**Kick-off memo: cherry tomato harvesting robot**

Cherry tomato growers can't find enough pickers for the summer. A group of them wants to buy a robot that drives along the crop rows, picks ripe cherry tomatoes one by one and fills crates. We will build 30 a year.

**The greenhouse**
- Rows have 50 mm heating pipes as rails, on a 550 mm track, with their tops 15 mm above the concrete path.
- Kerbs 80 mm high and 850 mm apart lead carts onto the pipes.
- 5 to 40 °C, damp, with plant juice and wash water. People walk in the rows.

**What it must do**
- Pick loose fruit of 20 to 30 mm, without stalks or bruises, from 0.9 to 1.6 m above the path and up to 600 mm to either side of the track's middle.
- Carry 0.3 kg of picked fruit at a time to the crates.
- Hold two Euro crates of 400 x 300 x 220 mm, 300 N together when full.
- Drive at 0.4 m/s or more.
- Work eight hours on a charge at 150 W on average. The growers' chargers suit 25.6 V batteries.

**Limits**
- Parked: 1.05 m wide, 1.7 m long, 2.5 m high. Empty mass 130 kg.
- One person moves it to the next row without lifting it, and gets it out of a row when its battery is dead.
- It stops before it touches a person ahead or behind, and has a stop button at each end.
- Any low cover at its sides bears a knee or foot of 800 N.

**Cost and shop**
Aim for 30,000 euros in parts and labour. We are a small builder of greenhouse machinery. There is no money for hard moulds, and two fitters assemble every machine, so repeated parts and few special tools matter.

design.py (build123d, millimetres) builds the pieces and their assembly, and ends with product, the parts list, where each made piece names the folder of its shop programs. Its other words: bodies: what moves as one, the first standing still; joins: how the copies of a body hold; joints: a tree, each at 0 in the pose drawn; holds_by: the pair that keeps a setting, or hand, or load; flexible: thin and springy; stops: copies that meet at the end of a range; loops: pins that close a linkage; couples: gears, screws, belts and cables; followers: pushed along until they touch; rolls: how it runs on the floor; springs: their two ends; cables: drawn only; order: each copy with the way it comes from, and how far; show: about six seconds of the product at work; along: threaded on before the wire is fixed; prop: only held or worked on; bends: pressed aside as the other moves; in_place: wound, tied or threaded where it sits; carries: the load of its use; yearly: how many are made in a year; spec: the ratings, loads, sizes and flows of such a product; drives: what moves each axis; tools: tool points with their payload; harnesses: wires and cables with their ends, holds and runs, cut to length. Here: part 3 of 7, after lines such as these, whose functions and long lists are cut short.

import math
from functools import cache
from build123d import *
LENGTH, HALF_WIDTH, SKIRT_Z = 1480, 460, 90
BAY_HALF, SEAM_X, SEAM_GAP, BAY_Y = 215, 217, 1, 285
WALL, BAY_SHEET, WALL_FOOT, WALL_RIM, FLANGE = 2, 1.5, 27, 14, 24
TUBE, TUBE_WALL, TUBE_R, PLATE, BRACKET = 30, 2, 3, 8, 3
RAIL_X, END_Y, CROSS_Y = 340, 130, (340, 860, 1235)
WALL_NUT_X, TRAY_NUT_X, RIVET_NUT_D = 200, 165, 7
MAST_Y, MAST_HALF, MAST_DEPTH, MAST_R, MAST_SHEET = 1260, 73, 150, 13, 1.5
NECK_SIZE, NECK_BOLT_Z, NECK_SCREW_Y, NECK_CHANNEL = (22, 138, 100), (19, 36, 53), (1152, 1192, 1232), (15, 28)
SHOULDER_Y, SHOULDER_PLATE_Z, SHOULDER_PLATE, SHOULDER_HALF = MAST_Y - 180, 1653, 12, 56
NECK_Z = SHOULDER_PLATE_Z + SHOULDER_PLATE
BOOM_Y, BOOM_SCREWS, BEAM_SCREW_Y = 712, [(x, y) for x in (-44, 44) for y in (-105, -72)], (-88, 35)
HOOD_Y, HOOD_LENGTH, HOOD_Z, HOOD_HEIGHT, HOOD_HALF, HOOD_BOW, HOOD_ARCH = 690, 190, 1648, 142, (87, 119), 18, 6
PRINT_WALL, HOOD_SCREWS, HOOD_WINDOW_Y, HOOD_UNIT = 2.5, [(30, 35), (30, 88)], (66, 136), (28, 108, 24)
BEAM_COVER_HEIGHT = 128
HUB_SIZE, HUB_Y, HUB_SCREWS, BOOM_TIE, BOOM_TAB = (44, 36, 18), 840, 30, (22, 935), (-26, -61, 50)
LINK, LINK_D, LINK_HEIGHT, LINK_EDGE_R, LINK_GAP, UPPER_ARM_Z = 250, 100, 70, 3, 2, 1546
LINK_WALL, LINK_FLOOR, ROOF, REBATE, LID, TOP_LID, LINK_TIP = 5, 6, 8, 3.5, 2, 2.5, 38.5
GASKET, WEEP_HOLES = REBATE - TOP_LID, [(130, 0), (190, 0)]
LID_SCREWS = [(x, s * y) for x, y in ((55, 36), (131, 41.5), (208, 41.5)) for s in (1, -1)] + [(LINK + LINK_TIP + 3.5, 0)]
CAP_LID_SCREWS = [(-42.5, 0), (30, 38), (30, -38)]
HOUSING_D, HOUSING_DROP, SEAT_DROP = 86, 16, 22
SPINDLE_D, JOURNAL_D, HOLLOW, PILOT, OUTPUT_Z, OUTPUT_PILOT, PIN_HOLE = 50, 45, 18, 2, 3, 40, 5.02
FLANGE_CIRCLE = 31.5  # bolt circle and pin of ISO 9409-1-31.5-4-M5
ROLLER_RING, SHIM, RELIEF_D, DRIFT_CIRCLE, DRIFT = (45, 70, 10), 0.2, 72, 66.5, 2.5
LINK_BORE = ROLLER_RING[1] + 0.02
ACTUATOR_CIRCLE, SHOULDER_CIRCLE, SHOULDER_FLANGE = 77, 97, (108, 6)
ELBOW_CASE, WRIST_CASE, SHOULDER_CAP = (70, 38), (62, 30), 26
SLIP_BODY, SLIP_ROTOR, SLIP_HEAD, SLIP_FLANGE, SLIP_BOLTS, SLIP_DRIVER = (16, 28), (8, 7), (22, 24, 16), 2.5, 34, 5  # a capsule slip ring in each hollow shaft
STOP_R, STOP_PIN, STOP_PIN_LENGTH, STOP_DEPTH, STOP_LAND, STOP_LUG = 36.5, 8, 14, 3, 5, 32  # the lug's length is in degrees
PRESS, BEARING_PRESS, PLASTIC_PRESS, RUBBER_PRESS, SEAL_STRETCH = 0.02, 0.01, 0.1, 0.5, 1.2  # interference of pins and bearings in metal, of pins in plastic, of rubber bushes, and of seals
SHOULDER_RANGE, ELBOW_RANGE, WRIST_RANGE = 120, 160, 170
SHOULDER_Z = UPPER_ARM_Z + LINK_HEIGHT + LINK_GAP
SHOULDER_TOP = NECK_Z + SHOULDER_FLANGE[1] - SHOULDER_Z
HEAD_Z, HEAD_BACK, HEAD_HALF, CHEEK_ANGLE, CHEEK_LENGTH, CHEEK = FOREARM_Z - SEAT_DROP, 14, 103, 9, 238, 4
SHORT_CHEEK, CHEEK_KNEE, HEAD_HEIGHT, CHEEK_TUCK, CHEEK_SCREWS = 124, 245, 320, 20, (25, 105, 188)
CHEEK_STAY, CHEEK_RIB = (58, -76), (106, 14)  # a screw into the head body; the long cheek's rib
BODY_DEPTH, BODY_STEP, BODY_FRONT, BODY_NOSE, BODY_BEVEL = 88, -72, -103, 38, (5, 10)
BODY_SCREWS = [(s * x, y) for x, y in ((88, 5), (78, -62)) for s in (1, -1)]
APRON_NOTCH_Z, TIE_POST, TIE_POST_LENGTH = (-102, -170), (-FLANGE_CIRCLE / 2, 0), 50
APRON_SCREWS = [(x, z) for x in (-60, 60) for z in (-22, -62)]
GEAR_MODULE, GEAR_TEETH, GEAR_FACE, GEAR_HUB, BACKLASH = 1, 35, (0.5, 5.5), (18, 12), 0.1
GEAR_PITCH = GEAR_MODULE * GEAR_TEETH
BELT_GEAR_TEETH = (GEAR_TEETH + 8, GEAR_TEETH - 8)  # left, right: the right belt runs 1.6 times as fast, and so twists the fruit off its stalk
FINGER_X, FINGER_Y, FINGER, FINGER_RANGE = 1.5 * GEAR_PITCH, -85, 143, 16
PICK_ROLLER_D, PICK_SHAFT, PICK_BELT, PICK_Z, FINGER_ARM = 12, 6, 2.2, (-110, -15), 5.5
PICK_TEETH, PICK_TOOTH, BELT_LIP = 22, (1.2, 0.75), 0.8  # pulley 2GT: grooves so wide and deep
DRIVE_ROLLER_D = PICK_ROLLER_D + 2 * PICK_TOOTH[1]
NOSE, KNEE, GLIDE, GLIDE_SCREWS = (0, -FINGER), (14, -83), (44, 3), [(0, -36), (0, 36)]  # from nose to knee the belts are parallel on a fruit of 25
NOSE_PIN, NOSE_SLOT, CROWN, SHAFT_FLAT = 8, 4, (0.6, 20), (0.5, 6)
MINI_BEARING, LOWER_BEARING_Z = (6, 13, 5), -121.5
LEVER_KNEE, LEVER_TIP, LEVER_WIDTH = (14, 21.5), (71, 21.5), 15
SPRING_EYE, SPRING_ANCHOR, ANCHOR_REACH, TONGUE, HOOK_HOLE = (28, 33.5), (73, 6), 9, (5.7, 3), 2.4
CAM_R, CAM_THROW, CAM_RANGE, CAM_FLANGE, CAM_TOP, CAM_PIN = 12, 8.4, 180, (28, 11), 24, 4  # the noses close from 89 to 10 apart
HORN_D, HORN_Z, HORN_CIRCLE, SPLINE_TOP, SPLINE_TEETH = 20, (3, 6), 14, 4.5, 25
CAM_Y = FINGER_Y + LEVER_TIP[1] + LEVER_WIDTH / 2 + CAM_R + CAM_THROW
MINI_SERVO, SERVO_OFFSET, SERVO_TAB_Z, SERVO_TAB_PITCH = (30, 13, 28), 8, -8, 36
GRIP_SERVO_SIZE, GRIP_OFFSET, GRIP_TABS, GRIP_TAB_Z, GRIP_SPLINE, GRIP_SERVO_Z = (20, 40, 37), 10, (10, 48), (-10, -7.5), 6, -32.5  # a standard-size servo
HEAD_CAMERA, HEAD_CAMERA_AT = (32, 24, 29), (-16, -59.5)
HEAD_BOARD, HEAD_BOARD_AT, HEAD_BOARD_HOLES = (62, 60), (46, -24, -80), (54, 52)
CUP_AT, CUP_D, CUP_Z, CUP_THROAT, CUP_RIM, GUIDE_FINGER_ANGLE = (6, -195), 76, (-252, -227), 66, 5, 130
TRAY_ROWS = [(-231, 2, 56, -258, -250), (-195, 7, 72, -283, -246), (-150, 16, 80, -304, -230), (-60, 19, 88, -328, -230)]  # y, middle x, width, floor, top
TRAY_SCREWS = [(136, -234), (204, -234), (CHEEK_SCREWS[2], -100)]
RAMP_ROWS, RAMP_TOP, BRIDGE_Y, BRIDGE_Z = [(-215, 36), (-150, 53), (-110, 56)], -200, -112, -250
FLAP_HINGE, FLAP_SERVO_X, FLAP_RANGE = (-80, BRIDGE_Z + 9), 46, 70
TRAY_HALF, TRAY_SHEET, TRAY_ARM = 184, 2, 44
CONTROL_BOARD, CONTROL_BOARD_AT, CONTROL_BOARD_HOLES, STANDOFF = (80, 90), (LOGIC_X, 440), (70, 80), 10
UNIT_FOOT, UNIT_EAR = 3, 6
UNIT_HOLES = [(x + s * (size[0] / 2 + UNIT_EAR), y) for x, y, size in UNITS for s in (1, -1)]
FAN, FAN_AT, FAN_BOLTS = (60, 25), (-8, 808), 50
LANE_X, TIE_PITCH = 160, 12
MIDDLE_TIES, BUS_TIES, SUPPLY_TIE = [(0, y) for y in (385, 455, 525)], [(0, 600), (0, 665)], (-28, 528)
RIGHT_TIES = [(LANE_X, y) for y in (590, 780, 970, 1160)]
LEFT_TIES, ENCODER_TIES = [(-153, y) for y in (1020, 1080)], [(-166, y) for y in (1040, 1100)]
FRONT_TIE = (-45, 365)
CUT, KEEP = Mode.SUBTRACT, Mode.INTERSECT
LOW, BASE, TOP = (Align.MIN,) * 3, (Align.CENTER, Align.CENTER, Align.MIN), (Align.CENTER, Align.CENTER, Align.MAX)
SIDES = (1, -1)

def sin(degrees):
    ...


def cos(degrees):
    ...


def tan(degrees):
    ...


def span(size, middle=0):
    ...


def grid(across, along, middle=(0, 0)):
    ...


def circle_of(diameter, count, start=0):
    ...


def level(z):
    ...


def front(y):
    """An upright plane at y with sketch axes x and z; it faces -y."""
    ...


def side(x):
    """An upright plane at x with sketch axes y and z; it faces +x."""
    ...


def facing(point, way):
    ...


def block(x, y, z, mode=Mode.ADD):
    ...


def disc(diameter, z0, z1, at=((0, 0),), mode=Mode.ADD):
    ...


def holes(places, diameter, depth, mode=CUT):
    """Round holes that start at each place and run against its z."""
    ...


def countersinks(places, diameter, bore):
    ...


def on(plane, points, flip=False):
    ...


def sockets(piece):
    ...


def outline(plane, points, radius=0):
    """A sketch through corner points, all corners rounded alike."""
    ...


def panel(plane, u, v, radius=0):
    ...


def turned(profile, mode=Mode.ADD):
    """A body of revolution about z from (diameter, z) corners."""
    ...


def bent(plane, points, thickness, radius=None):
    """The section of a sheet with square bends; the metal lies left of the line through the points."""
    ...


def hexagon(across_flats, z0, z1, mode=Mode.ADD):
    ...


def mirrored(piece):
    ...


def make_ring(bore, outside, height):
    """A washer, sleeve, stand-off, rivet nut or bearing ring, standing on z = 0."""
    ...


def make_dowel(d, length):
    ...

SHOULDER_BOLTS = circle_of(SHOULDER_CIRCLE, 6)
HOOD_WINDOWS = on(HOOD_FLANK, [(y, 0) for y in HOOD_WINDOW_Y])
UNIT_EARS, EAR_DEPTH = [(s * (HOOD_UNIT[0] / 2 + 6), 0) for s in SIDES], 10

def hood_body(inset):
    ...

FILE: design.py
@cache
def make_right_hood():
    ears = [at * Pos(x, y, -EAR_DEPTH) * Rot(180, 0, 0) for at in HOOD_WINDOWS for x, y in UNIT_EARS]
    with BuildPart() as part:
        add(hood_body(0))
        add(hood_body(PRINT_WALL), mode=CUT)
        block((SEAM_GAP / 2, 200), (-5, 300), (-5, 200), KEEP)
        block((0, SHOULDER_HALF), (HOOD_LENGTH - 10, HOOD_LENGTH), (NECK_Z - HOOD_Z - 1, 110), CUT)
        disc(14, 1, NECK_Z - HOOD_Z, HOOD_SCREWS)
        disc(8.5, 0, NECK_Z - HOOD_Z - 4, HOOD_SCREWS, CUT)
        disc(4.8, 0, NECK_Z - HOOD_Z, HOOD_SCREWS, CUT)
        for at in HOOD_WINDOWS:
            extrude(panel(Plane(at), span(HOOD_UNIT[0] + 0.8), span(HOOD_UNIT[1] + 0.8), 8.4), 4, both=True, mode=CUT)
        holes(ears, 9, EAR_DEPTH - 1, Mode.ADD)
        holes(ears, 4, EAR_DEPTH - 2.5)
    return part.part


@cache
def make_left_hood():
    return mirrored(make_right_hood())


@cache
def make_hood_unit(piece, lenses, lens):
    """A stereo camera or a lamp bar that looks out through a window of the hood."""
    wide, high, deep = HOOD_UNIT
    with BuildPart() as part:
        extrude(panel(Plane.XY, span(wide), span(high), 8), -deep)
        extrude(panel(level(-EAR_DEPTH), span(wide + 22), span(12), 4), -2)
        disc(3.4, -deep, 0, UNIT_EARS, CUT)
        disc(lens, -1.5, 0, [(0, 80 * (k / (lenses - 1) - 0.5)) for k in range(lenses)], CUT)
        sockets(piece)
    return part.part


@cache
def make_camera_hub():
    with BuildPart() as part:
        extrude(panel(Plane.XY, span(HUB_SIZE[0]), span(HUB_SIZE[1]), 3), HUB_SIZE[2])
        disc(3, 0, 8, [(x, 0) for x in span(HUB_SCREWS)], CUT)
        sockets("Camera hub")
    return part.part


def beam_body(inset):
    flank = [(SHOULDER_HALF + PRINT_WALL - inset, HOOD_Y + HOOD_LENGTH + 0.5 - SHOULDER_Y - inset), (SHOULDER_HALF + PRINT_WALL - inset, 53), (31 - inset, MAST_Y - SHOULDER_Y - 6 - inset)]
    with BuildPart() as part:
        extrude(outline(Plane.XY, [*flank, *[(-x, y) for x, y in flank[::-1]]]), BEAM_COVER_HEIGHT - inset)
        fillet([e for e in part.edges() if e.center().Z > 1 and e.center().Y > flank[0][1] + 1], 12 - inset)
    return part.part


@cache
def make_beam_cover():  # behind the hood
    with BuildPart() as part:
        add(beam_body(0))
        add(beam_body(PRINT_WALL), mode=CUT)
        block(span(NECK_SIZE[0] + 2), (100, MAST_Y - SHOULDER_Y), (0, SHOULDER_PLATE + NECK_SIZE[2] + 1), CUT)
        holes(on(side(70), [(y, SHOULDER_PLATE / 2) for y in BEAM_SCREW_Y]), 3.8, 140)
    return part.part


# ---- Arm
ACTUATOR_BOLTS, FLANGE_BOLTS = circle_of(ACTUATOR_CIRCLE, 6, 30), circle_of(FLANGE_CIRCLE, 4, 45)
FLANGE_PIN = (FLANGE_CIRCLE / 2, 0)
SLIP_SCREWS = [(0, y) for y in span(SLIP_BOLTS)]
RING_Z, STOP_END = OUTPUT_Z - ROLLER_RING[2], 1 - SEAT_DROP - STOP_DEPTH
SPINDLE_END = -SEAT_DROP - PILOT
DOWEL_Z = (SPINDLE_END - 5, OUTPUT_Z - PILOT - 7)


def stop_groove(swing):
    with BuildSketch(level(-STOP_DEPTH)) as sketch:
        with BuildLine(mode=Mode.PRIVATE) as path:
            CenterArc((0, 0), STOP_R, -swing - 1, 2 * swing + 2)
        SlotArc(path.edge(), STOP_PIN + 1)
    return sketch.sketch


def sector(z, start, end):
    return outline(level(z), [(0, 0), *[(LINK_D * cos(angle), LINK_D * sin(angle)) for angle in (start, end)]])


@cache
def seat_cutter(swing):
    """What a joint takes out of the link or head under it: pilot, cable way, screw and pin holes, and the stop groove about +x."""
    with BuildPart() as part:
        turned([(0, -ROOF), (HOLLOW, -ROOF), (HOLLOW, -PILOT), (SPINDLE_D, -PILOT), (SPINDLE_D, 0), (0, 0)])
        disc(5.5, -ROOF, 0, FLANGE_BOLTS)
        disc(PIN_HOLE, -ROOF, 0, [FLANGE_PIN])
        extrude(stop_groove(swing), STOP_DEPTH + STOP_LAND)
    return part.part


@cache
def make_stop_pad():
    """Lies in an end of the upper arm's groove and takes the shoulder's lug: 90 Shore A, about 200 N/mm, 7 J in 8 mm."""
    with BuildPart() as part:
        extrude(stop_groove(ELBOW_RANGE), STOP_DEPTH + STOP_LAND)
        extrude(sector(-STOP_DEPTH, SHOULDER_RANGE + 1 + STOP_LUG / 2, 180), STOP_DEPTH + STOP_LAND, mode=KEEP)
    return part.part


def lid_shape(plane, play):
    reach = LINK_D / 2 - LINK_EDGE_R - play
    with BuildSketch(plane) as sketch:
        with Locations((LINK / 2, 0)):
            SlotCenterToCenter(LINK, 2 * reach)
        Rectangle(2 * (48 + play), 2 * LINK_D, mode=CUT)
        fillet(sketch.vertices().group_by(Axis.X)[0], 7)
    return sketch.sketch


def cap_shape(plane, play):
    reach = LINK_D / 2 - LINK_EDGE_R - play
    with BuildSketch(plane) as sketch:
        with Locations((LINK / 2, 0)):
            SlotCenterToCenter(LINK, 2 * reach)
        Rectangle(2 * (92 - play), 2 * LINK_D, mode=KEEP)
        fillet(sketch.vertices().group_by(Axis.X)[-1], 25)
    return sketch.sketch


@cache
def make_link():
    """Hangs from the joint at its origin and carries the next one on its floor; open above at the far end and below at the root."""
    inside, seat = LINK_D / 2 - LINK_WALL, LINK_HEIGHT + LINK_GAP - SEAT_DROP
    with BuildPart() as part:
        with BuildSketch():
            with Locations((LINK / 2, 0)):
                SlotCenterToCenter(LINK, LINK_D)
        extrude(amount=LINK_HEIGHT)
        fillet(part.edges().filter_by(Axis.Z, reverse=True), LINK_EDGE_R)
        disc(HOUSING_D + 2, seat + STOP_LAND, LINK_HEIGHT, mode=CUT)
        disc(2 * STOP_R - 6, seat, LINK_HEIGHT, mode=CUT)
        add(seat_cutter(ELBOW_RANGE).moved(Pos(0, 0, seat)), mode=CUT)
        for x, half in (((62, 125), inside), ((137, 202), inside), ((80, LINK), 32)):
            extrude(panel(level(LINK_FLOOR), x, (-half, half), 12), LINK_HEIGHT, mode=CUT)
        with BuildSketch(Plane((LINK, 0, LINK_FLOOR))) as pocket:
            Circle(inside)
            split(bisect_by=side(LINK_TIP), keep=Keep.BOTTOM)
            fillet(pocket.vertices().group_by(Axis.X)[-1], 12)
        extrude(amount=LINK_HEIGHT, mode=CUT)
        disc(LINK_BORE, 0, LINK_FLOOR, [(LINK, 0)], CUT)
        disc(3.4, 0, LINK_FLOOR, [(LINK + x, y) for x, y in ACTUATOR_BOLTS] + WEEP_HOLES, CUT)
        holes(on(front(-LINK_D / 2), [(4, seat - STOP_DEPTH + 2.2)]), 4, LINK_D / 2 - STOP_R)  # drains the well
        disc(76, 0, seat - ROOF, mode=CUT)
        extrude(panel(Plane.XY, (0, 84), span(44), 12), seat - ROOF, mode=CUT)
        extrude(lid_shape(level(LINK_HEIGHT - REBATE), 0), REBATE, mode=CUT)
        extrude(cap_shape(Plane.XY, 0), REBATE, mode=CUT)
        holes(on(level(LINK_HEIGHT - REBATE), LID_SCREWS) + on(level(REBATE), CAP_LID_SCREWS, True), 3, 10)
    return part.part


@cache
def make_top_lid():
    """Lies flush with the link, on its gasket."""
    with BuildPart() as part:
        extrude(lid_shape(Plane.XY, 0.3), TOP_LID)
        disc(3.4, 0, TOP_LID, LID_SCREWS, CUT)
        countersinks(on(level(TOP_LID), LID_SCREWS), 6.72, 3.4)
    return part.part


@cache
def make_lid_gasket():
    with BuildPart() as part:
        extrude(lid_shape(Plane.XY, 0.1), GASKET)
        extrude(lid_shape(Plane.XY, 11), GASKET, mode=CUT)
        disc(3.4, 0, GASKET, LID_SCREWS, CUT)
    return part.part


@cache
def make_bottom_lid():
    with BuildPart() as part:
        extrude(cap_shape(Plane.XY, 0.3), LID)
        disc(3.4, 0, LID, CAP_LID_SCREWS, CUT)
    return part.part


RING_SEAT = [(ROLLER_RING[1] - BEARING_PRESS, RING_Z), (ROLLER_RING[1] - 7, RING_Z), (ROLLER_RING[1] - 7, RING_Z - 1), (SPINDLE_D + 4, RING_Z - 1), (SPINDLE_D + 4, -HOUSING_DROP)]
HOUSING_FOOT = [(HOUSING_D - 2, -HOUSING_DROP), (HOUSING_D, 1 - HOUSING_DROP)]


@cache
def make_joint_housing():
    """Holds a crossed roller ring, which stands proud as the pilot for the link's floor; a drift reaches it by three holes."""
    seat = RING_SEAT[0][0]
    with BuildPart() as part:
        turned([*HOUSING_FOOT, (HOUSING_D, 0), (seat + 1, 0), (seat, -0.5), *RING_SEAT])
        disc(3, -13, 0, ACTUATOR_BOLTS, CUT)
        disc(DRIFT, -HOUSING_DROP, RING_Z, circle_of(DRIFT_CIRCLE, 3), CUT)
        disc(STOP_PIN - PRESS, -HOUSING_DROP, STOP_END + STOP_PIN_LENGTH, [(-STOP_R, 0)], CUT)
    return part.part


def shoulder_blank():
    """The shoulder housing as it is turned, with a whole ring where its stop lug stays."""
    under, (inner, outer) = NECK_Z - SHOULDER_Z, span(2 * STOP_PIN, 2 * STOP_R)
    with BuildPart() as part:
        turned([*HOUSING_FOOT, (HOUSING_D, under), (SHOULDER_FLANGE[0], under), (SHOULDER_FLANGE[0], SHOULDER_TOP), (RELIEF_D + 2, SHOULDER_TOP), (RELIEF_D, SHOULDER_TOP - 1), (RELIEF_D, OUTPUT_Z + 2),
                (RING_SEAT[0][0], OUTPUT_Z), *RING_SEAT, (inner, -HOUSING_DROP), (inner, STOP_END), (outer, STOP_END), (outer, -HOUSING_DROP)])
    return part.part


@cache
def make_shoulder_housing():
    """The neck under the hood; the actuator's nose clamps the crossed roller ring at its bottom, and the bore above the seat is relieved."""
    with BuildPart() as waste:
        disc(HOUSING_D, STOP_END, -HOUSING_DROP)
        extrude(sector(STOP_END, *span(STOP_LUG, -90)), -STOP_END, mode=CUT)
    with BuildPart() as part:
        add(shoulder_blank())
        add(waste.part, mode=CUT)
        disc(4.5, NECK_Z - SHOULDER_Z, SHOULDER_TOP, SHOULDER_BOLTS, CUT)
        disc(DRIFT, -HOUSING_DROP, RING_Z, circle_of(DRIFT_CIRCLE, 3, 90), CUT)
    return part.part


@cache
def make_joint_spindle():
    """Hollow, with a pilot and a dowel at each end; it ends 0.2 short of the actuator's output, which so clamps the roller ring."""
    top, body = OUTPUT_Z - 0.2, SPINDLE_D - 0.03
    with BuildPart() as part:
        turned([(HOLLOW + 2, SPINDLE_END), (body - 1, SPINDLE_END), (body, SPINDLE_END + 0.5), (body, RING_Z), (JOURNAL_D, RING_Z), (JOURNAL_D, top - 0.5), (JOURNAL_D - 1, top),
                (OUTPUT_PILOT + 1, top), (OUTPUT_PILOT, top - 0.5), (OUTPUT_PILOT, top - PILOT), (HOLLOW + 2, top - PILOT), (HOLLOW, top - PILOT - 1), (HOLLOW, SPINDLE_END + 1)])
        disc(5.5, SPINDLE_END, top, FLANGE_BOLTS, CUT)
        disc(5 - PRESS, SPINDLE_END, top, [FLANGE_PIN], CUT)
    return part.part


@cache
def make_actuator_case(diameter, height):
    """A flat hollow-shaft actuator with its driver; its nose clamps the roller ring through a shim, picked to nip it by 0.03. The socket is in the block toward -x."""
    nose, low = ROLLER_RING[1] - 0.06, OUTPUT_Z + SHIM
    with BuildPart() as part:
        turned([(63, low), (nose, low), (nose, LINK_FLOOR), (84, LINK_FLOOR), (84, LINK_FLOOR + 5), (diameter, LINK_FLOOR + 5), (diameter, LINK_FLOOR + height - 2),
                (diameter - 4, LINK_FLOOR + height), (22.1, LINK_FLOOR + height), (22.1, 15.1), (52.1, 15.1), (52.1, LINK_FLOOR), (63, LINK_FLOOR)])
        block((LINK_TIP - 1, LINK_D), span(LINK_D), (0, height), CUT)
        block((-42, -25), span(24), (LINK_FLOOR + 9, LINK_FLOOR + 25))
        disc(3.4, LINK_FLOOR, LINK_FLOOR + 5, ACTUATOR_BOLTS, CUT)
        holes(on(level(LINK_FLOOR + height), SLIP_SCREWS), 3, 7)
        sockets("Elbow actuator")
    return part.part

@cache
def make_shoulder_case():
    nose, top = ROLLER_RING[1] - 0.06, SHOULDER_TOP + SHOULDER_CAP
    with BuildPart() as part:
        turned([(63, OUTPUT_Z), (nose, OUTPUT_Z), (nose, SHOULDER_TOP - 6), (RELIEF_D - 0.06, SHOULDER_TOP - 5), (RELIEF_D - 0.06, SHOULDER_TOP + 0.2), (SHOULDER_FLANGE[0], SHOULDER_TOP + 0.2),
                (SHOULDER_FLANGE[0], SHOULDER_TOP + 5), (86, SHOULDER_TOP + 5), (86, top - 3), (80, top), (22.1, top), (22.1, 15.1), (52.1, 15.1), (52.1, 5), (63, 5)])
        block(span(24), (-52, -35), (SHOULDER_TOP + 7, SHOULDER_TOP + 23))
        disc(4.5, SHOULDER_TOP, SHOULDER_TOP + 5, SHOULDER_BOLTS, CUT)
        holes(on(level(top).rotated((0, 0, 90)), SLIP_SCREWS), 3, 7)
        sockets("Shoulder actuator")
    return part.part


@cache
def make_actuator_output(top):
    with BuildPart() as part:
        turned([(HOLLOW, OUTPUT_Z - PILOT), (OUTPUT_PILOT - 0.03, OUTPUT_Z - PILOT), (OUTPUT_PILOT - 0.03, OUTPUT_Z), (52, OUTPUT_Z), (52, 15), (22, 15), (22, top), (HOLLOW + 3, top), (HOLLOW, top - 2)])
        disc(5, OUTPUT_Z - PILOT, OUTPUT_Z + 10, FLANGE_BOLTS, CUT)
        disc(PIN_HOLE, OUTPUT_Z - PILOT, OUTPUT_Z + 5, [FLANGE_PIN], CUT)
    return part.part


@cache
def make_slip_ring():
    """Its flange lies on the actuator's back at z = 0, with the sockets toward -x; the capsule hangs in the hollow shaft."""
    long, wide, high = SLIP_HEAD
    with BuildPart() as part:
        extrude(panel(Plane.XY, span(long), span(SLIP_BOLTS + 8), 4), SLIP_FLANGE)
        extrude(panel(Plane.XY, span(long), span(wide), 1), high)
        disc(SLIP_BODY[0], -SLIP_BODY[1], 0)
        disc(SLIP_ROTOR[0] + 0.1, -SLIP_BODY[1], 0, mode=CUT)
        disc(3.4, 0, SLIP_FLANGE, SLIP_SCREWS, CUT)
        sockets("Slip ring")
    return part.part


ROTOR_END = -SLIP_BODY[1] - SLIP_ROTOR[1]


@cache
def make_slip_rotor():
    with BuildPart() as part:
        disc(SLIP_ROTOR[0], ROTOR_END, -0.1)
        chamfer(part.edges().sort_by(Axis.Z)[0], 0.5)
    return part.part


def make_slip_driver():
    """A rubber bush by which the hollow shaft turns the slip ring's rotor, so that its leads take no torque."""
    return make_ring(SLIP_ROTOR[0] - RUBBER_PRESS, HOLLOW + RUBBER_PRESS, SLIP_DRIVER)


@cache
def make_v_ring():
    with BuildPart() as part:
        turned([(SPINDLE_D - SEAL_STRETCH, -SEAT_DROP), (58, -SEAT_DROP), (58, 3 - SEAT_DROP), (55, 3.2 - SEAT_DROP), (63, -HOUSING_DROP - 0.8), (62, -HOUSING_DROP), (SPINDLE_D - SEAL_STRETCH, 3.6 - SEAT_DROP)])
    return part.part


@cache
def make_tie_mount():
    with BuildPart() as part:
        extrude(panel(Plane.XY, span(16), span(16), 2), 1.5)
        block(span(8), span(8), (1.5, 5))
        block(span(4), span(8), (1.5, 3.5), CUT)
    return part.part


# ---- Head
CHEEK_PLANE = Plane((HEAD_HALF, HEAD_BACK, 0), x_dir=(sin(CHEEK_ANGLE), cos(CHEEK_ANGLE), 0), z_dir=(cos(CHEEK_ANGLE), -sin(CHEEK_ANGLE), 0))
IDLER_GEAR_X = GEAR_MODULE * (BELT_GEAR_TEETH[0] + GEAR_TEETH) / 2 - FINGER_X
GEAR_X = [-FINGER_X, IDLER_GEAR_X, IDLER_GEAR_X + GEAR_PITCH, FINGER_X]  # left belt, idler, motor, right belt
MOTOR_SCREW_POINTS = [(GEAR_X[2], y) for y in span(17, FINGER_Y)]
GEAR_COVER_SCREWS = [(s * GEAR_PITCH, FINGER_Y + 27) for s in SIDES]


def on_cheek(hand, along, z, depth=0):
    """A place on a cheek's outer face, so far ahead of its rear edge."""
    point, way = CHEEK_PLANE.from_local_coords((-along, z, -depth)), CHEEK_PLANE.z_dir
    return facing((hand * point.X, point.Y, point.Z), (hand * way.X, way.Y, 0))


def cheek_inside(y):
    return HEAD_HALF - CHEEK / cos(CHEEK_ANGLE) - (HEAD_BACK - y) * tan(CHEEK_ANGLE), y


@cache
def make_head_plate():
    flank = [(30, 46), (56, HEAD_BACK), cheek_inside(HEAD_BACK), cheek_inside(-186), (46, -186), (40, FINGER_Y - 24)]
    pivots = [(s * FINGER_X, FINGER_Y) for s in SIDES]
    with BuildPart() as part:
        extrude(outline(Plane.XY, [*flank, *[(-x, y) for x, y in flank[::-1]]], 8), -ROOF)
        add(seat_cutter(WRIST_RANGE).moved(Rot(0, 0, -90)), mode=CUT)
        disc(MINI_BEARING[1] - BEARING_PRESS, -MINI_BEARING[2], 0, pivots, CUT)
        disc(MINI_BEARING[1] - 2, -ROOF, 0, pivots, CUT)
        disc(PICK_SHAFT - PRESS, -ROOF, 0, [(GEAR_X[1], FINGER_Y)], CUT)
        disc(8.05, -ROOF, 0, [(GEAR_X[2], FINGER_Y)], CUT)
        disc(3.4, -ROOF, 0, MOTOR_SCREW_POINTS, CUT)
        countersinks(on(Plane.XY, MOTOR_SCREW_POINTS), 6.72, 3.4)
        disc(CAM_PIN - PRESS, -ROOF, 0, [(0, CAM_Y)], CUT)
        disc(3, -ROOF, 0, BODY_SCREWS + GEAR_COVER_SCREWS + [TIE_POST], CUT)
        disc(4, -ROOF, 0, [(s * SPRING_ANCHOR[0], SPRING_ANCHOR[1]) for s in SIDES], CUT)
        holes([on_cheek(s, along, -ROOF / 2, CHEEK) for s in SIDES for along in CHEEK_SCREWS], 3, 10)
    return part.part


def cheek(shape):
    """A right-hand cheek of that side view, with the lug for the lower bearing of its belt."""
    with BuildPart() as part:
        extrude(outline(CHEEK_PLANE, shape, 6), -CHEEK)
        fillet(part.faces().sort_by(Axis(CHEEK_PLANE.origin, CHEEK_PLANE.z_dir))[-1].edges(), 2)
        lug = [(FINGER_X - 11, FINGER_Y + 10), (FINGER_X - 11, FINGER_Y - 10), *[(cheek_inside(y)[0] + 1, y) for y in (FINGER_Y - 24, FINGER_Y + 24)]]
        extrude(outline(level(-SHORT_CHEEK), lug), SHORT_CHEEK + LOWER_BEARING_Z + MINI_BEARING[2])
        disc(MINI_BEARING[1] - PLASTIC_PRESS / 2, LOWER_BEARING_Z, PICK_Z[0], [(FINGER_X, FINGER_Y)], CUT)
        disc(MINI_BEARING[1] - 2, -SHORT_CHEEK, PICK_Z[0], [(FINGER_X, FINGER_Y)], CUT)
        holes([on_cheek(1, *CHEEK_STAY), *[on_cheek(1, along, -ROOF / 2) for along in CHEEK_SCREWS]], 3.8, CHEEK)
    return part.part


@cache
def make_left_cheek():
    return mirrored(cheek([(0, 10), (-CHEEK_LENGTH, 1), (-CHEEK_LENGTH, -SHORT_CHEEK - 1), (0, -SHORT_CHEEK - 1)]))


@cache
def make_right_cheek():
    """Runs on down to carry the cup and tray; its tip tucks inward."""
    tip = Plane(CHEEK_PLANE.location * Pos(0, 3 - CHEEK_KNEE, -0.2) * Rot(CHEEK_TUCK, 0, 0))
    drop = (HEAD_HEIGHT - CHEEK_KNEE + 3) / cos(CHEEK_TUCK)
    with BuildPart() as part:
        add(cheek([(0, 10), (-CHEEK_LENGTH, 1), (-CHEEK_LENGTH, -CHEEK_KNEE), (0, -CHEEK_KNEE)]))
        extrude(outline(tip, [(-6, 0), (6 - CHEEK_LENGTH, 0), (-50, -drop), (-30, -drop)]), 0.6 - CHEEK)
        extrude(panel(CHEEK_PLANE.offset(1 - CHEEK), span(CHEEK, -CHEEK_RIB[0]), (6 - CHEEK_KNEE, -ROOF - 0.5)), -CHEEK_RIB[1] - 1)
        holes([on_cheek(1, *at) for at in TRAY_SCREWS], 3.8, CHEEK)
    return part.part


@cache
def make_apron():
    """The head's back; the fruit that leaves the tray drops down along it."""
    with BuildPart() as part:
        extrude(outline(front(0), [(-HEAD_HALF, -ROOF - 1), (-HEAD_HALF, -HEAD_HEIGHT), (70, -HEAD_HEIGHT), (HEAD_HALF - 4, -CHEEK_KNEE), (HEAD_HALF - 4, -ROOF - 1)], 6), -WALL)
        extrude(outline(front(0), [(-52, -BODY_DEPTH), (-52, -158), (-36, -180), (36, -180), (52, -158), (52, -BODY_DEPTH)], 5), -WALL, mode=CUT)
        extrude(panel(front(0), span(36), (-ROOF - 6, 0), 2), -WALL, mode=CUT)
        holes(on(front(0), APRON_SCREWS), 3.8, WALL)
        for z in APRON_NOTCH_Z:
            extrude(panel(front(0), (HEAD_HALF - 16, HEAD_HALF + 5), span(22, z), 4), -WALL, mode=CUT)
    return part.part


def body_plan(plane, inset):
    flank = [(cheek_inside(y)[0] - 1 - inset, y) for y in (HEAD_BACK + 1 - inset, BODY_STEP + inset)] + [(BODY_NOSE - inset, BODY_STEP + inset)]
    flank += [(BODY_NOSE - inset, BODY_FRONT + BODY_BEVEL[1] + 0.2 * inset), (BODY_NOSE - BODY_BEVEL[0] - 0.6 * inset, BODY_FRONT + inset)]  # clear of the closed belts
    return outline(plane, [*flank, *[(-x, y) for x, y in flank[::-1]]], 4)


HEAD_BOARD_POSTS = grid(*HEAD_BOARD_HOLES, HEAD_BOARD_AT[:2])
GRIP_SERVO_SCREWS = grid(*GRIP_TABS, (0, -GRIP_OFFSET))
HEAD_CAMERA_SCREWS = [(x, BODY_FRONT + 15) for x in span(18, HEAD_CAMERA_AT[0])]
STAY_SEATS = [on_cheek(s, *CHEEK_STAY, CHEEK) for s in SIDES]
LOOP_HOLES, FLAP_SOCKET = [(-82, -14), (-58, -48)], (27, -12)


@cache
def make_head_body():
    """The cover under the head plate; it holds the camera, the finger servo and the head board."""
    floor, (wide, _, high), (x, z) = PRINT_WALL - BODY_DEPTH, HEAD_CAMERA, HEAD_CAMERA_AT
    with BuildPart() as part:
        extrude(body_plan(level(-BODY_DEPTH), 0), BODY_DEPTH - ROOF)
        fillet(part.faces().sort_by(Axis.Z)[0].edges(), 2)
        extrude(body_plan(level(floor), PRINT_WALL), BODY_DEPTH, mode=CUT)
        block(span(2 * FINGER_X + 18), (FINGER_Y - 9, BODY_STEP + 8), (PICK_Z[1] - 1, 0), CUT)
        block((BODY_NOSE - 8, FINGER_X), (BODY_STEP - 7, BODY_STEP + 8), (LEVER_Z[1] - 1, 0), CUT)
        block(span(36), (0, 20), (-ROOF - 6, 0), CUT)
        disc(13, floor, -ROOF, BODY_SCREWS)
        disc(7, -BODY_DEPTH, -ROOF - 4, BODY_SCREWS, CUT)
        disc(3.8, -BODY_DEPTH, 0, BODY_SCREWS, CUT)
        disc(7, floor, HEAD_BOARD_AT[2], HEAD_BOARD_POSTS)
        disc(1.7, floor - 1, HEAD_BOARD_AT[2], HEAD_BOARD_POSTS, CUT)
        for y in span(GRIP_TABS[1], CAM_Y - GRIP_OFFSET):
            block(span(GRIP_SERVO_SIZE[0]), span(7, y), (floor, GRIP_SERVO_Z + GRIP_TAB_Z[0]))
        block(span(3), span(GRIP_TABS[1], CAM_Y - GRIP_OFFSET), (floor, GRIP_SERVO_Z - GRIP_SERVO_SIZE[2] - 2))
        holes(on(level(GRIP_SERVO_Z + GRIP_TAB_Z[0]), [(u, CAM_Y + v) for u, v in GRIP_SERVO_SCREWS]), 2.3, 10)
        block(span(wide - 4, x), (BODY_FRONT + 1, BODY_FRONT + 21), (floor, z - high / 2))
        disc(7, -BODY_DEPTH, z - high / 2 - 4, HEAD_CAMERA_SCREWS, CUT)
        disc(3.8, -BODY_DEPTH, z, HEAD_CAMERA_SCREWS, CUT)
        block(span(wide - 3, x), (BODY_FRONT - 1, BODY_FRONT + 4), span(high - 1, z), CUT)
        block(span(SEAM_GAP), (BODY_FRONT, BODY_FRONT + 0.8), (-BODY_DEPTH, 0), CUT)  # the seam is a groove
        holes(on(front(HEAD_BACK), APRON_SCREWS, True), 9, 7.5, Mode.ADD)
        holes(on(front(HEAD_BACK + 1), APRON_SCREWS, True), 4, 7)
        holes(STAY_SEATS, 9, 8, Mode.ADD)
        holes(STAY_SEATS, 4, 6.5)
        disc(13, -BODY_DEPTH, floor, LOOP_HOLES, CUT)
        block(span(12, HEAD_BOARD_AT[0] + FLAP_SOCKET[0]), span(14, HEAD_BOARD_AT[1] + FLAP_SOCKET[1]), (-BODY_DEPTH, floor), CUT)
    return part.part


@cache
def make_head_camera():
    wide, deep, high = HEAD_CAMERA
    with BuildPart() as part:
        extrude(panel(level(-high / 2), span(wide), (0, deep), 3), high)
        holes(on(front(0), [(x, 0) for x in span(18)]), 9, 1)
        holes(on(level(-high / 2), [(x, 12) for x in span(18)], True), 3, 6)
        sockets("Head camera")
    return part.part


def gear_blank(bore, teeth=GEAR_TEETH):
    """A disc with a hub above and a thin boss below."""
    tip, (low, high), (hub, top) = (teeth + 2) * GEAR_MODULE, GEAR_FACE, GEAR_HUB
    with BuildPart() as part:
        turned([(bore, 0), (8, 0), (8, low), (tip, low), (tip, high), (hub, high), (hub, top), (bore, top)])
    return part.part


def gear_wheel(bore, teeth=GEAR_TEETH):
    """Involute teeth of 20 degrees; a tooth stands on +x."""
    pitch = GEAR_MODULE * teeth / 2
    base, root, tip = pitch * cos(20), pitch - 1.25 * GEAR_MODULE, pitch + 1.05 * GEAR_MODULE

    def involute(radius):
        pressure = math.acos(min(base / radius, 1))
        return math.tan(pressure) - pressure

    def flank(radius, tooth, way):
        half = (math.pi * GEAR_MODULE / 2 - BACKLASH) / (2 * pitch) + involute(pitch) - involute(radius)
        angle = 360 * tooth / teeth + way * math.degrees(half)
        return radius * cos(angle), radius * sin(angle)

    with BuildPart() as part:
        add(gear_blank(bore, teeth))
        with BuildSketch():
            with BuildLine():
                for k in range(teeth):
                    ThreePointArc(*[flank(r, k, -1) for r in (root, pitch, tip)])
                    Line(flank(tip, k, -1), flank(tip, k, 1))
                    ThreePointArc(*[flank(r, k, 1) for r in (tip, pitch, root)])
                    Line(flank(root, k, 1), flank(root, k + 1, -1))
            make_face()
        extrude(amount=GEAR_HUB[1], mode=KEEP)
    return part.part


@cache
def make_picker_gear(teeth=GEAR_TEETH):
    with BuildPart() as part:
        add(gear_wheel(PICK_SHAFT + 0.02, teeth))
        holes(on(front(-GEAR_HUB[0] / 2), [(0, GEAR_HUB[1] - 3)]), 3, GEAR_HUB[0] / 2)
    return part.part


def make_left_belt_gear():
    return make_picker_gear(BELT_GEAR_TEETH[0])


def make_right_belt_gear():
    return make_picker_gear(BELT_GEAR_TEETH[1])


@cache
def make_idler_gear():
    return gear_wheel(PICK_SHAFT + 0.1)


def gear_room(gap):
    """The outline that stands so far off the gears' tips."""
    with BuildSketch() as sketch:
        with Locations((0, FINGER_Y)):
            SlotCenterToCenter(2 * FINGER_X, (GEAR_TEETH + 2) * GEAR_MODULE + 2 * gap)
        with Locations((-FINGER_X, FINGER_Y)):
            Circle((BELT_GEAR_TEETH[0] + 2) * GEAR_MODULE / 2 + gap)
    return sketch.sketch


@cache
def make_gear_cover():
    with BuildPart() as part:
        extrude(gear_room(3.5), GEAR_HUB[1] + 2.5)
        fillet(part.faces().sort_by(Axis.Z)[-1].edges(), 2)
        for x, y in GEAR_COVER_SCREWS:
            extrude(panel(Plane.XY, span(12, x), (y - 7, y + 5), 2), 3)
        extrude(gear_room(1.5), GEAR_HUB[1] + 0.5, mode=CUT)
        disc(3.8, 0, 3, GEAR_COVER_SCREWS, CUT)
    return part.part


@cache
def make_picker_motor():
    with BuildPart() as part:
        turned([(0, -66), (22, -66), (24.4, -64), (24.4, -24), (25, -24), (25, 0), (8, 0), (8, 2.5), (6.1, 2.5), (6.1, -8), (0, -8)])
        disc(3, -6, 0, [(0, y) for y in span(17)], CUT)
    return part.part


@cache
def make_flatted_shaft(length):
    """The gear's set screw bears on the flat at its upper end."""
    with BuildPart() as part:
        add(make_dowel(PICK_SHAFT, length))
        block(span(PICK_SHAFT), (-PICK_SHAFT, SHAFT_FLAT[0] - PICK_SHAFT / 2), (length - SHAFT_FLAT[1], length), CUT)
    return part.part


@cache
def make_belt_shaft():
    return make_flatted_shaft(GEAR_HUB[1] - 0.5 - LOWER_BEARING_Z)


def pulley_section():
    """Extruded pulley bar, 2GT."""
    wide, deep = PICK_TOOTH
    with BuildSketch() as sketch:
        Circle(DRIVE_ROLLER_D / 2)
        with PolarLocations(DRIVE_ROLLER_D / 2, PICK_TEETH):
            SlotOverall(2 * deep, wide, mode=CUT)
    return sketch.sketch


@cache
def make_drive_roller():
    length = PICK_Z[1] - PICK_Z[0]
    with BuildPart() as part:
        extrude(pulley_section(), length)
        disc(PICK_SHAFT + 0.1, 0, length, mode=CUT)
        holes(on(side(DRIVE_ROLLER_D / 2), [(0, length / 2)]), 3, DRIVE_ROLLER_D / 2)
    return part.part


@cache
def make_nose_roller():
    """Also the knee's. Both ends taper, which keeps the belt in the middle."""
    (less, run), length, bore = CROWN, PICK_Z[1] - PICK_Z[0], NOSE_PIN + 0.2
    with BuildPart() as part:
        turned([(bore, 0), (PICK_ROLLER_D - less, 0), (PICK_ROLLER_D, run), (PICK_ROLLER_D, length - run), (PICK_ROLLER_D - less, length), (bore, length)])
    return part.part


FINGER_ARMS = (PICK_Z[0] - 0.5 - FINGER_ARM, PICK_Z[1] + 0.5)
LEVER_Z = {-1: FINGER_ARMS[1], 1: FINGER_ARMS[1] - FINGER_ARM - 1}  # the right lever crosses under the left


GRIP_RUN = Plane((Vector(*NOSE, PICK_Z[0]) + Vector(*KNEE, PICK_Z[1])) / 2, x_dir=Vector(KNEE) - Vector(NOSE), z_dir=(KNEE[1] - NOSE[1], -KNEE[0], 0)).offset(PICK_ROLLER_D / 2)  # under the belt's teeth
BED = GRIP_RUN.offset(-GLIDE[1] - 0.1)


def round_rollers(plane, diameter):
    """The outline of a band round three rollers of that size, at a finger's pivot, nose and knee."""
    with BuildSketch(plane) as sketch:
        Polygon((0, 0), NOSE, KNEE, align=None)
        offset(amount=diameter / 2)
    return sketch.sketch


@cache
def make_picking_belt():  # its teeth are drawn as a plain band, and left out where they mesh
    half = (PICK_Z[1] - PICK_Z[0] - 1) / 2
    with BuildPart() as part:
        extrude(round_rollers(Plane.XY, PICK_ROLLER_D + 2 * PICK_BELT), half, both=True)
        extrude(round_rollers(Plane.XY, PICK_ROLLER_D), half, both=True, mode=CUT)
        disc(DRIVE_ROLLER_D, -half, half, mode=CUT)
    return part.part


@cache
def make_glide_plate():
    """Backs the belt where it grips; the screws' heads lie 0.3 under its face."""
    with BuildPart() as part:
        extrude(panel(Plane.XY, span(GLIDE[0]), span(PICK_Z[1] - PICK_Z[0]), 2), GLIDE[1])
        disc(3.6, 0, GLIDE[1], GLIDE_SCREWS, CUT)
        countersinks(on(level(GLIDE[1]), GLIDE_SCREWS), 7.32, 3.6)
    return part.part


@cache
def make_nose_pin():
    """Screwed between the finger's arms; their slots set the belt's tension and tracking."""
    length = FINGER_ARMS[1] - FINGER_ARMS[0] - FINGER_ARM
    with BuildPart() as part:
        add(make_dowel(NOSE_PIN, length))
        holes([Pos(0, 0, length), Rot(180, 0, 0)], 3, 8)
    return part.part


def spring_ends(hand):
    """Where the spring's hooks bear: in the eye of a finger's lever, and in that of the anchor under the head plate."""
    z = LEVER_Z[hand] + TONGUE[1] / 2
    eye, anchor = Vector(hand * (FINGER_X - SPRING_EYE[0]), FINGER_Y + SPRING_EYE[1], z), Vector(hand * SPRING_ANCHOR[0], SPRING_ANCHOR[1], z)
    return eye, anchor - (anchor - eye).normalized() * ANCHOR_REACH


def spring_tongue(plane):
    """An eye for a spring's hook, which bears at the plane's origin and pulls along its x."""
    extrude(panel(plane, (-ANCHOR_REACH - 2, 2.5), span(TONGUE[0]), 2), TONGUE[1] / 2, both=True)
    holes(on(plane.offset(TONGUE[1] / 2), [(-HOOK_HOLE / 2, 0)]), HOOK_HOLE, TONGUE[1])


def finger(lever_z):
    """A web between the runs of the belt, with the bed behind the gripping run; two arms that carry the rollers and guide the belt's edges; and the lever that the cam and the spring work."""
    half, low, high = PICK_ROLLER_D / 2 - 1, FINGER_ARMS[0], FINGER_ARMS[1] + FINGER_ARM
    ahead, behind = (BED.from_local_coords((u, 0, 0)) for u in span(GLIDE[0]))
    with BuildPart() as part:
        extrude(outline(level(low), [(-half, ahead.Y), (ahead.X, ahead.Y), (behind.X, behind.Y), (half, behind.Y), (half, -9), (-half, -9)]), high - low)
        extrude(panel(Plane.YZ, span(54, -46), span(66, sum(PICK_Z) / 2), 8), PICK_ROLLER_D, both=True, mode=CUT)
        extrude(panel(BED.offset(-4), span(GLIDE[0] - 16, -1), span(56), 6), -2 * PICK_ROLLER_D, mode=CUT)
        holes(on(BED, GLIDE_SCREWS), 4, 7)
        for z in FINGER_ARMS:
            extrude(round_rollers(level(z), PICK_ROLLER_D + 2 * BELT_LIP), FINGER_ARM)
        disc(3.5, low, high, [KNEE], CUT)
        for a, b, z in (((0, 0), LEVER_KNEE, FINGER_ARMS[1]), (LEVER_KNEE, LEVER_TIP, lever_z)):
            with BuildSketch(level(z)):
                SlotCenterPoint((Vector(a) + Vector(b)) / 2, b, LEVER_WIDTH)
            extrude(amount=FINGER_ARM)
        disc(LEVER_WIDTH + 2, lever_z, FINGER_ARMS[1] + FINGER_ARM, [LEVER_KNEE])
        spring_tongue(Plane((*SPRING_EYE, lever_z + TONGUE[1] / 2), x_dir=spring_ends(-1)[1] - spring_ends(-1)[0], z_dir=(0, 0, 1)))
        disc(PICK_SHAFT + 0.2, -SHORT_CHEEK, 0, mode=CUT)
        with BuildSketch():
            with Locations((0, -FINGER)):
                SlotCenterToCenter(NOSE_SLOT, 3.5, rotation=90)
        extrude(amount=-SHORT_CHEEK, mode=CUT)
    return part.part


@cache
def make_left_finger():
    return finger(LEVER_Z[-1])


@cache
def make_right_finger():
    return mirrored(finger(LEVER_Z[1]))


SPRING_WIRE, SPRING_D, SPRING_COILS, SPRING_FREE = 1.2, 9, 23, 42  # 1.66 N/mm, 7 N on a fruit of 25; both lengths are inside the hooks
SPRING_FITTED = (spring_ends(1)[1] - spring_ends(1)[0]).length


@cache
def make_finger_spring():  # an extension spring, hooked through both eyes, drawn as its envelope
    return make_ring(SPRING_D - 2 * SPRING_WIRE, SPRING_D, SPRING_FITTED)


ANCHOR_HEIGHT = -2 * ROOF - spring_ends(1)[0].Z - spring_ends(-1)[0].Z


@cache
def make_spring_anchor():
    """Stands one way up for the left spring, and the other for the right."""
    top = -ROOF - spring_ends(-1)[0].Z
    with BuildPart() as part:
        spring_tongue(Plane.XY)
        disc(10, top - ANCHOR_HEIGHT, top, [(-ANCHOR_REACH, 0)])
        disc(4.4, -ANCHOR_HEIGHT, top, [(-ANCHOR_REACH, 0)], CUT)
    return part.part


@cache
def make_tie_post():
    with BuildPart() as part:
        turned([(0, -5), (3, -5), (3, 0), (6, 0), (6, TIE_POST_LENGTH - 1.5), (8, TIE_POST_LENGTH - 1.5), (8, TIE_POST_LENGTH), (0, TIE_POST_LENGTH)])
    return part.part


HORN_HOLES = circle_of(HORN_CIRCLE, 4, 225)
CAM_SCREWS = on(level(HORN_Z[0] + 16), HORN_HOLES[:2])


@cache
def make_finger_cam():
    """Turns on a pin in the head plate, which takes the levers' thrust; the servo's horn gives only the torque, by two screws."""
    with BuildPart() as part:
        disc(CAM_FLANGE[0], HORN_Z[1], CAM_FLANGE[1], [(0, -CAM_THROW)])
        disc(2 * CAM_R, CAM_FLANGE[1], CAM_TOP, [(0, -CAM_THROW)])
        disc(7, HORN_Z[1], HORN_Z[1] + 2.5, mode=CUT)
        disc(CAM_PIN + 0.1, HORN_Z[1], CAM_TOP, mode=CUT)
        disc(3.2, HORN_Z[1], CAM_TOP, HORN_HOLES[:2], CUT)
        disc(6.5, CAM_SCREWS[0].position.Z, CAM_TOP, HORN_HOLES[:2], CUT)
    return part.part


def spline(z):
    """The 25 tooth spline of a standard servo."""
    tips, roots = circle_of(GRIP_SPLINE, SPLINE_TEETH), circle_of(GRIP_SPLINE - 0.6, SPLINE_TEETH, 180 / SPLINE_TEETH)
    return outline(level(z), [point for pair in zip(tips, roots) for point in pair])


@cache
def make_grip_output():
    with BuildPart() as part:
        disc(GRIP_SPLINE, -5.9, 0.3)
        extrude(spline(0), SPLINE_TOP)
        holes([Pos(0, 0, SPLINE_TOP)], 3, 6)
    return part.part


@cache
def make_servo_horn():
    with BuildPart() as part:
        turned([(3.2, 0.5), (9, 0.5), (9, HORN_Z[0]), (HORN_D, HORN_Z[0]), (HORN_D, HORN_Z[1]), (3.2, HORN_Z[1])])
        extrude(spline(0), SPLINE_TOP, mode=CUT)
        disc(3, *HORN_Z, HORN_HOLES, CUT)
    return part.part


@cache
def make_grip_servo():
    wide, long, high = GRIP_SERVO_SIZE
    with BuildPart() as part:
        block(span(wide), span(long, -GRIP_OFFSET), (-high, 0))
        block(span(wide - 2), span(GRIP_TABS[1] + 6, -GRIP_OFFSET), GRIP_TAB_Z)
        disc(3.6, -high, 0, GRIP_SERVO_SCREWS, CUT)
        disc(GRIP_SPLINE + 0.1, -6, 0, mode=CUT)
    return part.part


@cache
def make_mini_servo():
    long, wide, high = MINI_SERVO
    with BuildPart() as part:
        block(span(long, -SERVO_OFFSET), span(wide), (-high, 0))
        block(span(SERVO_TAB_PITCH + 5, -SERVO_OFFSET), span(wide), (SERVO_TAB_Z, SERVO_TAB_Z + 1.5))
        disc(2.5, -high, 0, [(x, 0) for x in span(SERVO_TAB_PITCH, -SERVO_OFFSET)], CUT)
        disc(5.1, -6, 0, mode=CUT)
    return part.part


@cache
def make_servo_output():  # its spline is drawn plain
    with BuildPart() as part:
        add(make_dowel(5, 12.4))
        holes([Pos(0, 0, 12.4)], 3, 8)
    return part.part


FLAP_SERVO = Plane((FLAP_SERVO_X, *FLAP_HINGE), x_dir=(0, 1, 0), z_dir=(1, 0, 0)).location
FLAP_PIN_X = TRAY_ROWS[-1][1] - TRAY_ROWS[-1][2] / 2 + 14


def tray_body(inset):
    rows = [(y + inset * (k in (0, len(TRAY_ROWS) - 1)), x, wide - 2 * inset, floor + 1.2 * inset, top + 4 * inset) for k, (y, x, wide, floor, top) in enumerate(TRAY_ROWS)]
    with BuildPart() as part:
        loft([outline(front(y), [(x - w / 2, top), (x - w / 2, floor + (top - floor) / 5), (x - w / 3, floor), (x + w / 3, floor), (x + w / 2, floor + (top - floor) / 5), (x + w / 2, top)]) for y, x, w, floor, top in rows], ruled=True)
    return part.part


@cache
def make_tray():
    """The catch cup with its guide finger, the sloping tray that the cup opens into, a ramp down from the cheek, and the bridge for the flap and its servo."""
    (cx, cy), (y, x, wide, _, top), rim = CUP_AT, TRAY_ROWS[-1], CUP_D / 2 - PRINT_WALL
    mounts = [on_cheek(1, *at, CHEEK) for at in TRAY_SCREWS]
    tabs = [FLAP_SERVO * Pos(u, 0, SERVO_TAB_Z) for u in span(SERVO_TAB_PITCH, -SERVO_OFFSET)]
    outward = Vector(cos(GUIDE_FINGER_ANGLE), sin(GUIDE_FINGER_ANGLE))
    on_rim = Plane(Vector(cx, cy, CUP_Z[1]) + outward * (rim + 0.2), x_dir=(outward.Y, -outward.X, 0), z_dir=-outward)
    with BuildPart() as cup:
        disc(CUP_D, *CUP_Z, [CUP_AT])
        for left, z in ((-28, CUP_Z[1] - CUP_RIM), (-12, CUP_Z[1])):  # open behind, for fruit of 50
            block((cx + left, cx + CUP_D), (cy + 8, cy + CUP_D), (CUP_Z[0], z), CUT)
    with BuildPart() as part:
        add(tray_body(0))
        holes(mounts[:2], 12, 26, Mode.ADD)
        add(tray_body(PRINT_WALL), mode=CUT)
        block(span(2 * wide, x), (BRIDGE_Y + 2, y), (BRIDGE_Z + 2, 0), CUT)
        add(cup.part)
        loft([outline(front(v), [(u, top - 2), (u + 3, top - 2), (cheek_inside(v)[0] - 0.3, RAMP_TOP - 4), (cheek_inside(v)[0] - 0.3, RAMP_TOP), (u, top + 0.5)]) for v, u in RAMP_ROWS], ruled=True)
        extrude(panel(CHEEK_PLANE.offset(-CHEEK), span(14, -TRAY_SCREWS[2][0]), (RAMP_TOP - 8, TRAY_SCREWS[2][1] + 7), 3), -3)
        holes(mounts[2:], 9, 6.5, Mode.ADD)
        with Locations((cx, cy, CUP_Z[0])):
            Cone(CUP_THROAT / 2, rim, CUP_Z[1] - CUP_Z[0], align=BASE, mode=CUT)
        extrude(outline(on_rim, [(-11, -CUP_RIM), (-21, 50), (-1, 52), (19, 2), (12, -CUP_RIM)], 2), -3)
        block(span(wide, x), (BRIDGE_Y, y), (BRIDGE_Z, BRIDGE_Z + 2))
        block(span(wide - 6, x - 2), (BRIDGE_Y, BRIDGE_Y + 2), (BRIDGE_Z, top))
        for at in tabs:
            block((at.position.X - 9, at.position.X), span(5.4, at.position.Y), (BRIDGE_Z + 1, FLAP_HINGE[1] + 5))
        block((FLAP_PIN_X, FLAP_PIN_X + 10), span(10, FLAP_HINGE[0]), (BRIDGE_Z + 1, FLAP_HINGE[1] + 5))
        holes(on(side(FLAP_PIN_X + 10), [FLAP_HINGE]), 3 - PLASTIC_PRESS, 10)
        holes(tabs, 1.7, 9)
        holes(mounts, 4, 6.5)
    return part.part


@cache
def make_flap():
    """Shuts the low end of the tray; one ear sits on the servo's spline, the other on a pin."""
    (y, x, wide, floor, _), (hy, hz), top = TRAY_ROWS[-1], FLAP_HINGE, BRIDGE_Z
    with BuildPart() as part:
        extrude(panel(front(y + 0.6), span(wide, x), (floor, top - 1), 4), -PRINT_WALL)
        for x0, bore in ((FLAP_SERVO_X + 1.5, 5 - PLASTIC_PRESS), (FLAP_PIN_X - 11.5, 3.3)):
            extrude(outline(side(x0), [(hy - 4, hz - 4.5), (hy - 6, hz), (hy - 4, hz + 5), (hy + 5, hz + 5), (y + 6, hz - 3), (y + 6, top - 10), (y + 2, top - 24), (y + 1, top - 24), (y + 1, hz - 4.5)]), 5)
            holes(on(side(x0 + 5), [FLAP_HINGE]), bore, 5)
    return part.part


# ---- Electrics
FAN_HOLES = grid(FAN_BOLTS, FAN_BOLTS, FAN_AT)


@cache
def make_fan():  # the rotor behind its guard is left out
    """Draws air up through the tray, past the computer and the drives; it leaves by the walls' windows."""
    size, high = FAN
    with BuildPart() as part:
        extrude(panel(Plane.XY, span(size), span(size), 4), high)
        disc(size - 3, 0, high, mode=CUT)
        disc(26, 2, high)
        for ring in (35, 45):
            turned([(ring, high - 2), (ring + 3, high - 2), (ring + 3, high), (ring, high)])
        for x, y in ((3, size - 1), (size - 1, 3)):
            block(span(x), span(y), (high - 2, high))
        disc(4.5, 0, high, grid(FAN_BOLTS, FAN_BOLTS), CUT)
    return part.part


@cache
def make_fan_filter():  # frame and mat are drawn as one
    with BuildPart() as part:
        extrude(panel(Plane.XY, span(FAN[0] + 10), span(FAN[0] + 10), 5), 10)
        extrude(panel(Plane.XY, span(FAN[0]), span(FAN[0]), 2), 5, mode=CUT)
    return part.part


@cache
def make_electrics_tray():
    """Its two arms carry the cables past the travel drive."""
    y0, y1, y2 = CROSS_Y[0] - TUBE / 2, CROSS_Y[1] + TUBE / 2, CROSS_Y[2] + TUBE / 2
    with BuildPart() as part:
        extrude(bent(front(y0), [(-TRAY_HALF, 20), (-TRAY_HALF, 0), (TRAY_HALF, 0), (TRAY_HALF, 20)], TRAY_SHEET), y0 - y2)
        extrude(panel(Plane.XY, span(2 * (TRAY_HALF - TRAY_ARM)), (y1, LENGTH), 25), TRAY_SHEET, mode=CUT)
        extrude(panel(Plane.XY, span(36), span(60, y0), 3), TRAY_SHEET, mode=CUT)
        disc(6.5, 0, TRAY_SHEET, [(s * TRAY_NUT_X, y) for s in SIDES for y in CROSS_Y], CUT)
        disc(5.4, 0, TRAY_SHEET, UNIT_HOLES + FAN_HOLES, CUT)
        with BuildSketch():
            for k in range(-3, 4):
                with Locations((FAN_AT[0] + 7.5 * k, FAN_AT[1])):
                    SlotOverall(54 - 2.5 * k * k, 4.5, rotation=90)
        extrude(amount=TRAY_SHEET, mode=CUT)
        disc(4.2, 0, TRAY_SHEET, grid(*CONTROL_BOARD_HOLES, CONTROL_BOARD_AT), CUT)
        disc(5.5, 0, TRAY_SHEET, [(u, y) for x, y in (*MIDDLE_TIES, *BUS_TIES, SUPPLY_TIE, *RIGHT_TIES, *LEFT_TIES, *ENCODER_TIES) for u in span(TIE_PITCH, x)] + [(FRONT_TIE[0], v) for v in span(TIE_PITCH, FRONT_TIE[1])], CUT)
    return part.part


@cache
def stud_and_nut(d, across_flats):
    with BuildPart() as part:
        disc(d, 0, 2 * d)
        hexagon(across_flats, 3, 3 + 0.8 * d)
    return part.part

@cache
def make_unit(piece, size, fins=0, terminals=(), fuses=0):
    """A bought box on a foot with two ears; on top it has cooling fins, terminal studs or blade fuses."""
    wide, long, high = size
    with BuildPart() as part:
        extrude(panel(Plane.XY, span(wide), span(long), 3), high)
        extrude(panel(Plane.XY, span(wide + 4 * UNIT_EAR), span(min(long - 8, 40)), 3), UNIT_FOOT)
        disc(4.8, 0, UNIT_FOOT, [(x, 0) for x in span(wide + 2 * UNIT_EAR)], CUT)
        with Locations((0, 0, high)):
            if fins:
                with GridLocations(1, (long - 10) / (fins - 1), 1, fins):
                    Box(wide - 6, 2, 10, align=BASE)
        for k in range(fuses):
            block(span(19), span(5, long / 2 - 10 * (k + 1)), (high, high + 9))
        for x, y in terminals:
            add(stud_and_nut(6, 10).moved(Pos(x, y, high)))
        sockets(piece)
    return part.part
